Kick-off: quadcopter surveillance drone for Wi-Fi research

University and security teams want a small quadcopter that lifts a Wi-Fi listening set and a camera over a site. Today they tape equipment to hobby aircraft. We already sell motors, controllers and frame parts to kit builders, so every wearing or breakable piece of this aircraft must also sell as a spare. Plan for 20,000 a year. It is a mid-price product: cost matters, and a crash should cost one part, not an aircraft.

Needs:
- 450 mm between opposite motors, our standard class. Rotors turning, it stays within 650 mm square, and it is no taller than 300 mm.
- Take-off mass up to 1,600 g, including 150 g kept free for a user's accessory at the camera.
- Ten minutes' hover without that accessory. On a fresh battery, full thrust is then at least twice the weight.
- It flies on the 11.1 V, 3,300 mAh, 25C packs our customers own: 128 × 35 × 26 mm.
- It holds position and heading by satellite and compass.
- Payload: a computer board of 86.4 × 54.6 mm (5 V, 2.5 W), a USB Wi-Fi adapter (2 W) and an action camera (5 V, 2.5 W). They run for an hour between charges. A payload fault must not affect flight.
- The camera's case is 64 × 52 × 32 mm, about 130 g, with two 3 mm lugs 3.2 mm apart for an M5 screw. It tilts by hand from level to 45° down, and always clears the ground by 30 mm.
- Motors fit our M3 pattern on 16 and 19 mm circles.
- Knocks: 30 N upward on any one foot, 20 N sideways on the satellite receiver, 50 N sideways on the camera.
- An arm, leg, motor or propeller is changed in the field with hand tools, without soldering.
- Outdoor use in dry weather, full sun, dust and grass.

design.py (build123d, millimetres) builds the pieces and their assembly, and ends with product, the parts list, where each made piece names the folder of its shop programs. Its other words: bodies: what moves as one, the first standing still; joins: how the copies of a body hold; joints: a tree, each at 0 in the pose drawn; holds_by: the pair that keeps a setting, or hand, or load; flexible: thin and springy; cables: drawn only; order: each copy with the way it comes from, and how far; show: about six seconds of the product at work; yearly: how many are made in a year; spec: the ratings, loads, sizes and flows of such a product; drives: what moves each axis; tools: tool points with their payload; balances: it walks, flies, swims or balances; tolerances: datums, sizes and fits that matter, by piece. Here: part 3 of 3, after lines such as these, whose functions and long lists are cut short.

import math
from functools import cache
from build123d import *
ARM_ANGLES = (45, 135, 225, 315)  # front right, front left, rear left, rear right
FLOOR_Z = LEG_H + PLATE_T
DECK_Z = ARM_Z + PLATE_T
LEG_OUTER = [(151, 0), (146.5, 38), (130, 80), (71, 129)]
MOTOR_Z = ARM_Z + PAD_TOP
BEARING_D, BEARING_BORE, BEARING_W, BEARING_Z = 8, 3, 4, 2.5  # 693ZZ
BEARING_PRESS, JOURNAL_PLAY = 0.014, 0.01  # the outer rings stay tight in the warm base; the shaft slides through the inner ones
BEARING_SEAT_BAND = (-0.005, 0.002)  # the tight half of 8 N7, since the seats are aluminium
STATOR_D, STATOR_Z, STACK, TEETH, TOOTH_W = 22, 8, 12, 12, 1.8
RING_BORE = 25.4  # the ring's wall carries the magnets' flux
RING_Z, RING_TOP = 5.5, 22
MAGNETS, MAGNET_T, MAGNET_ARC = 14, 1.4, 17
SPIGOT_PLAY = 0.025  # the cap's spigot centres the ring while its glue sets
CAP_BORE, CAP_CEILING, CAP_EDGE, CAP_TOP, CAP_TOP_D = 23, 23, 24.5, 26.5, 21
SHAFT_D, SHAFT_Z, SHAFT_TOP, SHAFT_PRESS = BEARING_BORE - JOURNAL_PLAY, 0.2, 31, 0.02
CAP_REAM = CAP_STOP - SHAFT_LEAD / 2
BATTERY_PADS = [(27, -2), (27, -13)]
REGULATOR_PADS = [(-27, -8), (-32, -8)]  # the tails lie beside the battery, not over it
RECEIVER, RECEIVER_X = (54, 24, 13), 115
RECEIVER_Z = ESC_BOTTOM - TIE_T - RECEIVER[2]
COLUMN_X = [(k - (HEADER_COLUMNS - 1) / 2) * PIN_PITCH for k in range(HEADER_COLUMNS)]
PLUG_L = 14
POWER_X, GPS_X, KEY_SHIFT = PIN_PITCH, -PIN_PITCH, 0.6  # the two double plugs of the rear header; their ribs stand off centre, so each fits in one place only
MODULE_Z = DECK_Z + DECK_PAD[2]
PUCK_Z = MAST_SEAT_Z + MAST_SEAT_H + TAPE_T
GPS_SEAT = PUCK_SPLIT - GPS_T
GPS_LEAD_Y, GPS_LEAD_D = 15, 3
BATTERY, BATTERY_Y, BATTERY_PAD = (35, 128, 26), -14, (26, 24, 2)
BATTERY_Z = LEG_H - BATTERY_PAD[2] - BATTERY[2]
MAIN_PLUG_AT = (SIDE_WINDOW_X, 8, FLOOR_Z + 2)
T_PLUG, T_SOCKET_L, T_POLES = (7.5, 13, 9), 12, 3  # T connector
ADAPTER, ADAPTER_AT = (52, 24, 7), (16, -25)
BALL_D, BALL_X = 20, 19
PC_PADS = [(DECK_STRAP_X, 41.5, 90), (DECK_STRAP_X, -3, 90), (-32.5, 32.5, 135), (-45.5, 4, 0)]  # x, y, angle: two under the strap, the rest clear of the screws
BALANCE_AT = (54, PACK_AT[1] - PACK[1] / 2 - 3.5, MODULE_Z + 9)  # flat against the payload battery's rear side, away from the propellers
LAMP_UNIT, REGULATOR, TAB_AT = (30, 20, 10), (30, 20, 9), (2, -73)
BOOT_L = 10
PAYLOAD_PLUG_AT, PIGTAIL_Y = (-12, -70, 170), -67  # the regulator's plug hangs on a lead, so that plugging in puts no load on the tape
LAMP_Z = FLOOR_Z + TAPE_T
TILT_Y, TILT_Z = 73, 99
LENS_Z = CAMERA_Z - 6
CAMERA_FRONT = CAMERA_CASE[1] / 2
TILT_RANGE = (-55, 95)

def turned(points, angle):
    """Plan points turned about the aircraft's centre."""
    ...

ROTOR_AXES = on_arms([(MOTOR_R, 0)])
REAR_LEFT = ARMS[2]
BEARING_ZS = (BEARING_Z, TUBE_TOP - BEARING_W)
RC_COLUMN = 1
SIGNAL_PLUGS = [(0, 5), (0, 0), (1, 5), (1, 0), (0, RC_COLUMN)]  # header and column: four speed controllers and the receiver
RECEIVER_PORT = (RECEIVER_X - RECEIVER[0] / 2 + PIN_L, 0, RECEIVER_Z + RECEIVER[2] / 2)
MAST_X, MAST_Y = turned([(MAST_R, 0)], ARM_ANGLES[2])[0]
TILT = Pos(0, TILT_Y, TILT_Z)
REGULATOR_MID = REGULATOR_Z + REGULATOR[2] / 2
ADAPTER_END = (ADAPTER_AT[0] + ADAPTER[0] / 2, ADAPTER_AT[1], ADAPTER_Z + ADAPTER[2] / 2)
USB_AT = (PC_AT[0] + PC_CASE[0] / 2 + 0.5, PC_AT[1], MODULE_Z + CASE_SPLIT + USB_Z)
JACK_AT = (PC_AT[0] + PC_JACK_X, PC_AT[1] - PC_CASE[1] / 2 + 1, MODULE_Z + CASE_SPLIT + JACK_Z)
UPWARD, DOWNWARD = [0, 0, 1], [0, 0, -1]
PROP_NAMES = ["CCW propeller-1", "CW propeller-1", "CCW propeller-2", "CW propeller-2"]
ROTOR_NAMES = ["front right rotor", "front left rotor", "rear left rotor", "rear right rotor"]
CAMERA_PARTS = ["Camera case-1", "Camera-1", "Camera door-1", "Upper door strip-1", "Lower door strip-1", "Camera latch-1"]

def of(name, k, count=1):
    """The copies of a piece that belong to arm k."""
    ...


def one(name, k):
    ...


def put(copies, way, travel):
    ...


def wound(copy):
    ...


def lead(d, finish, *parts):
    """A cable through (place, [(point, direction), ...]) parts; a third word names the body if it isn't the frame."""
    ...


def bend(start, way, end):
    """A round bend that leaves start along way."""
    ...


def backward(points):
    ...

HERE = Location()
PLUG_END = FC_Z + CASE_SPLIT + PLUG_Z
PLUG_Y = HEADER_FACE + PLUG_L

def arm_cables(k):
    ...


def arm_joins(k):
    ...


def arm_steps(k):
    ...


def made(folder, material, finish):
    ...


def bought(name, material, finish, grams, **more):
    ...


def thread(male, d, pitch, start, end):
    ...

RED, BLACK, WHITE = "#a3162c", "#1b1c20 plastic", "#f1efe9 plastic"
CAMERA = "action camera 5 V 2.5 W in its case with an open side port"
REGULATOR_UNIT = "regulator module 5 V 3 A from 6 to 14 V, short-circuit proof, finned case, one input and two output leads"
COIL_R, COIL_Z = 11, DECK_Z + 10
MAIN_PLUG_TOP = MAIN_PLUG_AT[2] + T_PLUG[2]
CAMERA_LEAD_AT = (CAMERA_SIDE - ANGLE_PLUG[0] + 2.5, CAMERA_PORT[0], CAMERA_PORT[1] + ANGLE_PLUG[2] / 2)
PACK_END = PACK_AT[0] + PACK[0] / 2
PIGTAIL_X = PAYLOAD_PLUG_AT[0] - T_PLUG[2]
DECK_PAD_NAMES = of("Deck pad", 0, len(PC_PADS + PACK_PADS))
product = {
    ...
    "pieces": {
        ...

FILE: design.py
        "USB socket": bought("USB socket, micro-B, with through-hole legs", "stainless steel 304", "steel", 0.2),
        "Signal plug": bought("servo plug, 3 poles, 2.54 mm pitch, with key rib", "PBT", BLACK, 0.4),
        "Power plug": bought("crimp plug, 2x3 poles, 2.54 mm pitch, key rib on the left", "PBT", BLACK, 0.8),
        "GPS plug": bought("crimp plug, 2x3 poles, 2.54 mm pitch, key rib on the right", "PBT", BLACK, 0.8),
        "Case screw": {"bought": "TAPPING 2.2x9.5"},
        "Mast base": made("mast_base", "aluminium A380", "aluminium"),
        "Mast": bought("pultruded carbon rod 4 x 79", "carbon fibre epoxy", BLACK, 1.5),
        "Mast seat": made("mast_seat", "aluminium 6061-T6", "aluminium"),
        "Puck pad": made("puck_pad", "foam", "grey plastic"),
        "GPS dish": made("gps_dish", "ASA", "#3a3444 plastic"),
        "Grommet": bought("rubber grommet for a 3 mm cable in a 5 mm hole", "EPDM", "black rubber", 0.1, flexible=True),
        "GPS board": made("gps_board", "FR4", "green plastic"),
        "Patch antenna": bought("ceramic GPS patch antenna 25 x 25 x 2", "ceramic", "#c9b79a plastic", 5.5),
        "GPS dome": made("gps_dome", "ASA", WHITE),
        "Tape": made("tape", "foam", "grey plastic"),
        "Lamp unit": bought("regulator module 11.1 V to 5 V 2 A with status lamp and battery sense lead", "ABS", "#24222c plastic", 12),
        "Payload regulator": bought(REGULATOR_UNIT, "aluminium", "aluminium", 14),
        "Regulator boot": bought(REGULATOR_UNIT, "PVC", BLACK, 0.5),
        "Battery pad": made("battery_pad", "foam", BLACK),
        "Flight battery": bought("lithium polymer battery pack 3S 11.1 V 3300 mAh 25C", "lithium polymer", "#f2d21b plastic", 255),
        "Battery strap": bought("hook-and-loop strap 20 x 200", "fabric", "black fabric", 4, flexible=True),
        "T socket": bought("T connector socket, 2 poles, 60 A", "PA66", "#8c1420 plastic", 2.2),
        "T plug": bought("T connector plug, 2 poles, 60 A", "PA66", "#b4261e plastic", 2),
        "Deck pad": bought("self-adhesive hook-and-loop pad 9 x 26, mated pair, 4 thick", "pa66", BLACK, 0.35),
        "Computer tray": made("computer_tray", "ABS", "#2b2f3c plastic"),
        "Computer": bought("single-board computer 86 x 55 with memory card, 5 V 2.5 W", "FR4", "#16181c plastic", 40),
        "Computer lid": made("computer_lid", "ABS", "#2b2f3c plastic"),
        "Payload battery": bought("lithium polymer battery pack 2S 7.4 V 1500 mAh with protection board and thermistor", "lithium polymer", "#23262f plastic", 88),
        "Balance plug": bought("balance plug JST XH, 3 poles", "PA66", WHITE, 0.4),
        "Plug strap": bought("hook-and-loop strap 10 x 150", "fabric", "black fabric", 1.5, flexible=True),
        "Adapter pad": bought("self-adhesive hook-and-loop pad 52 x 24, mated pair, 4 thick", "pa66", BLACK, 1.8),
        "WiFi adapter": bought("USB Wi-Fi adapter 5 V 2 W with RP-SMA jack", "ABS", "#7d1526 plastic", 18, threads=[thread(True, 6.35, 0.706, (BALL_X, 0, ADAPTER[2]), (BALL_X, 0, ADAPTER[2] + 5))]),
        "WiFi antenna": bought("2.4 GHz antenna with ball cap, RP-SMA", "ABS", "#d47c45 plastic", 6, threads=[thread(False, 6.35, 0.706, (0, 0, 0), (0, 0, 5.5))]),
        "Deck strap": bought("hook-and-loop strap 12 x 300 with a wide head", "fabric", "#d0103f fabric", 4, flexible=True),
        "Adapter plug": bought("USB plug, mini-B, metal shell", "aluminium", "aluminium", 2),
        "Camera plug": bought("USB plug, mini-B, angled, moulded", "PVC", BLACK, 2),
        "USB plug": bought("USB plug, USB-A, moulded", "PVC", BLACK, 4),
        "Barrel plug": bought("DC plug 5.5 x 2.1 x 9.5, moulded", "PVC", BLACK, 2),
        "Camera hanger": made("camera_hanger", "PA6-GF30", BLACK),
        "Hanger screw": {"bought": "ISO7380 M3x10", "finish": "blackened steel"},
        "Hanger nut": {"bought": "ISO10511 M3"},
        "Thumb screw": bought("action camera thumb screw M5 x 20", "stainless steel 304", BLACK, 6, threads=[thread(True, 5, 0.8, (0, 0, 0), (0, 0, -20))]),
        "Dome nut": {"bought": "DIN1587 M5"},
        "Camera case": bought(CAMERA, "PC", "#7d869b plastic", 34),
        "Camera": bought(CAMERA, "ABS", "#30343e plastic", 76),
        "Camera door": bought(CAMERA, "PC", "#66718c plastic", 13),
        "Upper door strip": bought(CAMERA, "PET", WHITE, 0.3),
        "Lower door strip": bought(CAMERA, "PET", WHITE, 0.3),
        "Camera latch": bought(CAMERA, "PC", BLACK, 4),
    },
    "bodies": {
        "frame": ["Bottom plate-1"],
        **{name: [one("Rotor cap", k), one("Rotor ring", k), one("Shaft", k), one("Clip", k), one("Spring washer", k), one("Propeller nut", k), PROP_NAMES[k],
                  *of("Magnet", k, MAGNETS), *of("Shim", k, 2), *of("Bearing inner ring", k, 2)] for k, name in enumerate(ROTOR_NAMES)},
        "camera": CAMERA_PARTS + ["Camera plug-1"],
    },
    # Each hook-and-loop pad is stuck on at both faces and parts in the middle, so that computer, payload battery and adapter lift off: glue
    # The sleeve is shrunk onto its speed controller: glue
    # Frame screws, motor screws and propeller nuts go on with medium threadlocker, which has no join of its own
    # All four propeller nuts are right-handed: two flats take each propeller's torque, and the nut sits on a spring washer.
    # The puck is stuck on with its arrow to the nose; what is left of the heading error is trimmed through the controller's USB port.
    "joins": [
        *[join for k in range(4) for join in arm_joins(k)],
        ["Tape-3", "ESC sleeve-3", "glue"], ["Tape-3", "Receiver-1", "glue"], ["Long cable tie-1", "White arm-1", "tie"], ["Long cable tie-1", "Receiver-1", "tie"],
        *[[pad, part, "glue"] for pad in of("Controller pad", 0, 2) for part in ("Bottom plate-1", "Controller tray-1")],
        *[[part, "Controller board-1", "solder"] for part in of("Header", 0, 2) + ["USB socket-1"]],
        *[[one("Signal plug", i), one("Header", port), "press"] for i, (port, _) in enumerate(SIGNAL_PLUGS)],
        ["Signal plug-6", "Receiver-1", "press"], ["Power plug-1", "Header-2", "press"], ["GPS plug-1", "Header-2", "press"],
        ["Mast-1", "Mast base-1", "glue"], ["Mast seat-1", "Mast-1", "glue"], ["Puck pad-1", "Mast seat-1", "glue"], ["Puck pad-1", "GPS dish-1", "glue"],
        ["Grommet-1", "GPS dish-1", "snap"], ["Patch antenna-1", "GPS board-1", "solder"], ["GPS dome-1", "GPS dish-1", "weld"],
        ["Tape-1", "Bottom plate-1", "glue"], ["Tape-1", "Lamp unit-1", "glue"], ["Tape-2", "Lamp unit-1", "glue"], ["Tape-2", "Payload regulator-1", "glue"],
        ["Tab tie-1", "Bottom plate-1", "tie"], ["Tab tie-1", "Payload regulator-1", "tie"],
        *[[pad, "Bottom plate-1", "glue"] for pad in of("Battery pad", 0, 2)],
        ["Battery strap-1", "Bottom plate-1", "tie"], ["Battery strap-1", "Flight battery-1", "tie"],
        ["T plug-1", "T socket-1", "press"], ["T plug-2", "T socket-2", "press"], ["Dome nut-1", "Camera hanger-1", "press"],
        *[[pad, part, "glue"] for k, pad in enumerate(DECK_PAD_NAMES) for part in ("Top plate-1", "Computer tray-1" if k < len(PC_PADS) else "Payload battery-1")],
        *[["Plug strap-1", part, "tie"] for part in ("Payload battery-1", "Balance plug-1")],
        *[["Deck strap-1", part, "tie"] for part in ("Top plate-1", "Computer lid-1")], ["Adapter pad-1", "Payload battery-1", "glue"], ["Adapter pad-1", "WiFi adapter-1", "glue"],
        ["Adapter plug-1", "WiFi adapter-1", "press"], ["Camera plug-1", "Camera-1", "press"], ["USB plug-1", "Computer-1", "press"], ["Barrel plug-1", "Computer-1", "press"],
    ],
    "joints": [
        *[{"name": name, "type": "hinge", "on": "frame", "moves": name, "at": [*ROTOR_AXES[k], MOTOR_Z + STATOR_Z], "axis": [0, 0, -1 if k % 2 else 1]} for k, name in enumerate(ROTOR_NAMES)],
        {"name": "camera tilt", "type": "hinge", "on": "frame", "moves": "camera", "at": [0, TILT_Y, TILT_Z], "axis": [1, 0, 0], "range": list(TILT_RANGE),
         "holds_by": ["Camera hanger-1", "Camera case-1"]},
    ],
    # 920 rpm a volt is 0.0104 N m an ampere. Hover: 3.55 N a rotor at 5,350 rpm and 0.05 N m; 7 N at 7,500 rpm and 10 A; 8.5 N at 8,300 rpm and 12 A on a full pack.
    "drives": [{"joint": name, "by": [one("Stator core", k), of("Magnet", k, MAGNETS)[0]], "rated": 0.1, "peak": 0.15, "speed": 45000, "brake": False} for k, name in enumerate(ROTOR_NAMES)],
    "tools": [{"on": "Camera case-1", "at": [0, TILT_Y + CAMERA_FRONT, TILT_Z + LENS_Z], "payload_kg": 0.15}],  # what the frame's limit of 1,600 g leaves
    "balances": True,
    # Signal, 5 V, GPS and payload battery leads have two to six cores each, and are drawn as one cable; the flight battery's balance lead is left out
    # 11.1 V, 60 A peak: flight battery, T connector (the only hard stop), 12 AWG leads, bottom plate; from its pads 15 A to each ESC board on 16 AWG leads.
    # The motors' line has no fuse, which would drop the aircraft. The controller board reads the battery's voltage on the lamp unit's sense lead:
    # it flashes the lamp at 10.5 V and lands at 10.2 V, well above the 9 V at which an ESC board cuts off.
    # Each motor: three phase leads from its ESC board's bullets. No brake, no encoder: the board reads the idle phase.
    # 5 V, 2 A: lamp unit, fed from the bottom plate through a 3 A fuse, to the controller board, which passes it to receiver and GPS board; one signal lead to each ESC board.
    # The pilot disarms by radio. Set-up and updates go through the USB socket on the controller's left; the boards' firmware is no part of this design.
    # 7.4 V, 2.5 A: payload battery, T connector, payload regulator; 5 V, 3 A from there to computer and camera, and by USB from the computer to the Wi-Fi adapter.
    # The barrel plug carries the 0.9 A of computer and adapter, and none of the flight current.
    "cables": [
        *[cable for k in range(4) for cable in arm_cables(k)],
        *[lead(3.5, finish, (HERE, [*bend((MAIN_PLUG_AT[0], MAIN_PLUG_AT[1] + s * T_POLES, MAIN_PLUG_TOP), UPWARD, (x, y, MAIN_PLUG_TOP)), ((x, y, FLOOR_Z), DOWNWARD)]))
          for (x, y), s, finish in zip(BATTERY_PADS, (1, -1), ("red silicone", "black silicone"))],
        *[lead(3.5, finish, (HERE, backward(bend((MAIN_PLUG_AT[0], MAIN_PLUG_AT[1] + s * T_POLES, MAIN_PLUG_AT[2] - T_SOCKET_L), DOWNWARD, (BATTERY[0] / 2, 24 + s * T_POLES, BATTERY_Z + 8)))))
          for s, finish in ((1, "red silicone"), (-1, "black silicone"))],
        *[lead(1.4, finish, (HERE, [((x, y, FLOOR_Z + 0.7), (0.5, -1, 0.05)), ((-20 - shift, -24, FLOOR_Z + 1.5), (0.45, -1, 0)), ((-shift, TAB_AT[1] + LAMP_UNIT[1] / 2, LAMP_Z + 3), (0, -1, 0))]))
          for (x, y), shift, finish in zip(REGULATOR_PADS, (0, 2.5), ("red PVC", "black PVC"))],
        lead(2, "orange PVC", (HERE, [((6, TAB_AT[1] + LAMP_UNIT[1] / 2, LAMP_Z + 7), (0, 1, 0)), ((POWER_X, -PLUG_Y, PLUG_END), (0, 1, 0))])),
        lead(1.3, "orange PVC", (REAR_LEFT, [((RECEIVER_PORT[0] - PLUG_L, *RECEIVER_PORT[1:]), (-1, 0, 0)), ((52, 0, -25), (-1, 0, 0))]),
             (HERE, [((-22, -12, PLUG_END + 5), (0.15, 1, 0.15)), ((-21, 26, PLUG_END + 7), (0.1, 1, 0)), ((-10, PLUG_Y + 14, PLUG_END + 4), (1, 0, -0.3)),
                     ((COLUMN_X[RC_COLUMN], PLUG_Y, PLUG_END), (0, -1, 0))])),
        lead(1, "light grey PVC", (REAR_LEFT, [((RECEIVER_X + RECEIVER[0] / 2, -6, RECEIVER_Z + 8), (1, -0.1, 0))]),  # the receiver's aerial
             (HERE, [((-142, -122, 134), (-1, -0.4, -0.35)), ((-190, -135, 123), (-1, -0.2, 0.05)), ((-213, -140, 133), (-1, -0.2, 0.8))])),
        lead(GPS_LEAD_D, "black PVC", (HERE, [((MAST_X, MAST_Y + GPS_LEAD_Y, PUCK_Z + GPS_SEAT), DOWNWARD), ((MAST_X, MAST_Y + GPS_LEAD_Y, PUCK_Z - 2), DOWNWARD),
                                              ((MAST_X, MAST_Y + 6, PUCK_Z - 30), DOWNWARD), ((MAST_X - 2.5, MAST_Y + 11.5, COIL_Z + 29), (-0.4, 0, -1)),
                                              ((MAST_X - 8.5, MAST_Y + 8, COIL_Z + 17), (-0.7, -1.1, -1)),
                                              *[((MAST_X + x, MAST_Y + y, COIL_Z + 14 - 0.8 * i), (-y, x, -1.1)) for i in range(19) for x, y in turned([(COIL_R, 0)], 180 + 45 * i)],
                                              ((-13, -52, DECK_Z + 2), (0.7, -0.6, -0.7)),
                                              *backward(bend((GPS_X, -PLUG_Y - 14, PLUG_END), (0, -1, 0), (-4, -PLUG_Y - 25, PLUG_END + 13))), ((GPS_X, -PLUG_Y, PLUG_END), (0, 1, 0))])),
        lead(3.5, "#b01c30 silicone", (HERE, [*bend((PACK_END, -26, MODULE_Z + 10), (1, 0, 0), (73, -16, 209.5)), ((38, -9, 209.5), (-1, 0, 0)),
                                              ((18, -29, 208), (0, -1, -0.1)),
                                              *backward(bend((PAYLOAD_PLUG_AT[0] + T_SOCKET_L, *PAYLOAD_PLUG_AT[1:]), (1, 0, 0), (18, -54, 191)))])),
        lead(3.5, "#b01c30 silicone", (HERE, [*bend((PIGTAIL_X, *PAYLOAD_PLUG_AT[1:]), (-1, 0, 0), (PIGTAIL_X, PIGTAIL_Y, REGULATOR_MID)),
                                              ((TAB_AT[0] - REGULATOR[0] / 2, PIGTAIL_Y, REGULATOR_MID), (1, 0, 0))])),
        *[lead(1.6, "red PVC", (HERE, [*bend((PACK_END, -33 + i, MODULE_Z + 9 + i), (1, 0, 0), (PACK_END, BALANCE_AT[1], BALANCE_AT[2] + 2.5 * i)),
                                       ((BALANCE_AT[0] + 4, BALANCE_AT[1], BALANCE_AT[2] + 2.5 * i), (-1, 0, 0))])) for i in (-1, 0, 1)],
        lead(3, "black PVC", (HERE, [*bend((ADAPTER_END[0] + 13, *ADAPTER_END[1:]), (1, 0, 0), (66, -12, 197)), ((USB_AT[0] + 16, *USB_AT[1:]), (-1, 0, 0))])),
        lead(2.5, "black PVC", (HERE, [((-6, TAB_AT[1] + REGULATOR[1] / 2, REGULATOR_MID + 2), (0, 1, 0.1)), ((-8, -38, 159), (0, 1, 0.7)), ((-9, -29.5, 173), (0, 0.15, 1)),
                                       ((JACK_AT[0], JACK_AT[1] - 9, JACK_AT[2]), (0, 1, 0))])),
        lead(4.5, "black PVC", (HERE, [*bend((TAB_AT[0], TAB_AT[1] - REGULATOR[1] / 2 - BOOT_L, REGULATOR_MID), (0, -1, 0), (3, -111, 131)), ((-1, -110, 108), (-0.15, 0.15, -1)),
                                       ((-7, -88, 90), (-0.2, 1, -0.15)), ((-25, -10, 86), (-0.22, 1, 0.05))]),
             (TILT, backward(bend(CAMERA_LEAD_AT, UPWARD, (CAMERA_LEAD_AT[0] + 7, CAMERA_LEAD_AT[1] - 16, CAMERA_LEAD_AT[2] + 15))), "camera")),
    ],

    "order": [
        {"put": ["Bottom plate-1"]},
        put(of("Battery pad", 0, 2), DOWNWARD, 10),
        put(of("Controller pad", 0, 2) + ["Tape-1"], UPWARD, 10), wound("Battery strap-1"),  # threaded through its slots before the controller covers it
        {"group": "controller", "steps": [{"put": ["Controller tray-1"]}, {"group": "controller board", "steps": [{"put": ["Controller board-1"]}, put(of("Header", 0, 2) + ["USB socket-1"], UPWARD, 10)]},
                                          put("@controller board", UPWARD, 10), put("Controller lid-1", UPWARD, 20), put(of("Case screw", 0, 4), DOWNWARD, 12)]},
        put("@controller", UPWARD, 15),
        *[put(one("Signal plug", i), [0, -1 if port else 1, 0], 10) for i, (port, _) in enumerate(SIGNAL_PLUGS)], put("Power plug-1", [0, -1, 0], 10), put("GPS plug-1", [0, -1, 0], 10),
        put("Lamp unit-1", UPWARD, 10), put("Tape-2", UPWARD, 10), put(["Payload regulator-1", "Regulator boot-1"], UPWARD, 10), wound("Tab tie-1"),
        put("Camera hanger-1", DOWNWARD, 15), put("Dome nut-1", [1, 0, 0], 8), put(of("Hanger screw", 0, 2), UPWARD, 15), put(of("Hanger nut", 0, 2), DOWNWARD, 8),
        *[step for k in range(4) for step in arm_steps(k)],
        put("Top plate-1", UPWARD, 20), put(of("Top screw", 0, 12), UPWARD, 10), put("Mast base-1", UPWARD, 10), put(of("Mast screw", 0, 4), UPWARD, 12),
        put(DECK_PAD_NAMES, UPWARD, 10),
        {"group": "computer", "steps": [{"put": ["Computer tray-1"]}, put("Computer-1", UPWARD, 10), put("Computer lid-1", UPWARD, 20), put(of("Case screw", 1, 4), DOWNWARD, 12),
                                        put("USB plug-1", [1, 0, 0], 15), put("Barrel plug-1", [0, -1, 0], 12)]},
        put("@computer", UPWARD, 20), put("Payload battery-1", UPWARD, 25), put("Balance plug-1", [0, -1, 0], 15), wound("Plug strap-1"), put("Adapter pad-1", UPWARD, 10), put("WiFi adapter-1", UPWARD, 10), wound("Deck strap-1"),
        put("WiFi antenna-1", UPWARD, 10), put("Adapter plug-1", [1, 0, 0], 10), put("Mast-1", UPWARD, 20), put("Mast seat-1", UPWARD, 15), put("Puck pad-1", UPWARD, 5),
        {"group": "puck", "steps": [{"put": ["GPS dish-1"]}, put("Grommet-1", DOWNWARD, 6), put("GPS board-1", UPWARD, 8), put("Patch antenna-1", UPWARD, 5), put("GPS dome-1", UPWARD, 10)]},
        put("@puck", UPWARD, 10),
        put(CAMERA_PARTS, DOWNWARD, 25), put("Thumb screw-1", [-1, 0, 0], 25), put("Camera plug-1", [-1, 0, 0], 10),
        put("Flight battery-1", [0, -1, 0], 100),
        put(PROP_NAMES, UPWARD, 20), put(of("Spring washer", 0, 4), UPWARD, 10), put(of("Propeller nut", 0, 4), UPWARD, 12),
        put("T plug-2", [-1, 0, 0], 10), put("T socket-2", [1, 0, 0], 10), put("T socket-1", DOWNWARD, 20), put("T plug-1", UPWARD, 12),  # the batteries are connected last
    ],
    "show": [
        {"move": {"camera tilt": -45}, "seconds": 1},
        {"move": {name: 720 for name in ROTOR_NAMES}, "seconds": 1.5},
        {"move": {**{name: 3600 for name in ROTOR_NAMES}, "camera tilt": 35}, "seconds": 2.5, "steady": True},
        {"move": {**{name: 4320 for name in ROTOR_NAMES}, "camera tilt": 0}, "seconds": 1},
    ],
    "tolerances": {
        "Motor base": {"features": [{"at": [0, 0, z + BEARING_W / 2], "d": BEARING_D - BEARING_PRESS, "size": list(BEARING_SEAT_BAND), "ra": 0.8} for z in BEARING_ZS]},
        "Rotor cap": {"features": [{"at": [(SHAFT_D - SHAFT_PRESS) / 2, 0, CAP_CEILING + CAP_REAM / 2], "size": "H6", "ra": 0.8},
                                   {"at": [(RING_BORE - SPIGOT_PLAY) / 2, 0, (STATOR_Z + STACK + RING_TOP) / 2], "size": "js7"}]},
        "Rotor ring": {"features": [{"at": [RING_BORE / 2, 0, (RING_TOP - RING_Z) / 2], "size": "JS7"}]},
    },
    "spec": {"grams": 1450, "volts": 11.1, "watts": 170, "run_hours": 0.17,
             "loads": [{"on": one("Propeller nut", k), "newtons": 8.5, "way": UPWARD} for k in range(4)]  # full thrust
             + [{"on": "Leg-1", "newtons": 30, "way": UPWARD, "at": [*turned([(LEG_OUTER[0][0] - 5, 0)], ARM_ANGLES[0])[0], 0]},  # twice the weight on one foot
                {"on": "GPS dome-1", "newtons": 20, "way": [1, 0, 0]}, {"on": "Camera case-1", "newtons": 50, "way": [1, 0, 0]}]},  # knocks
}
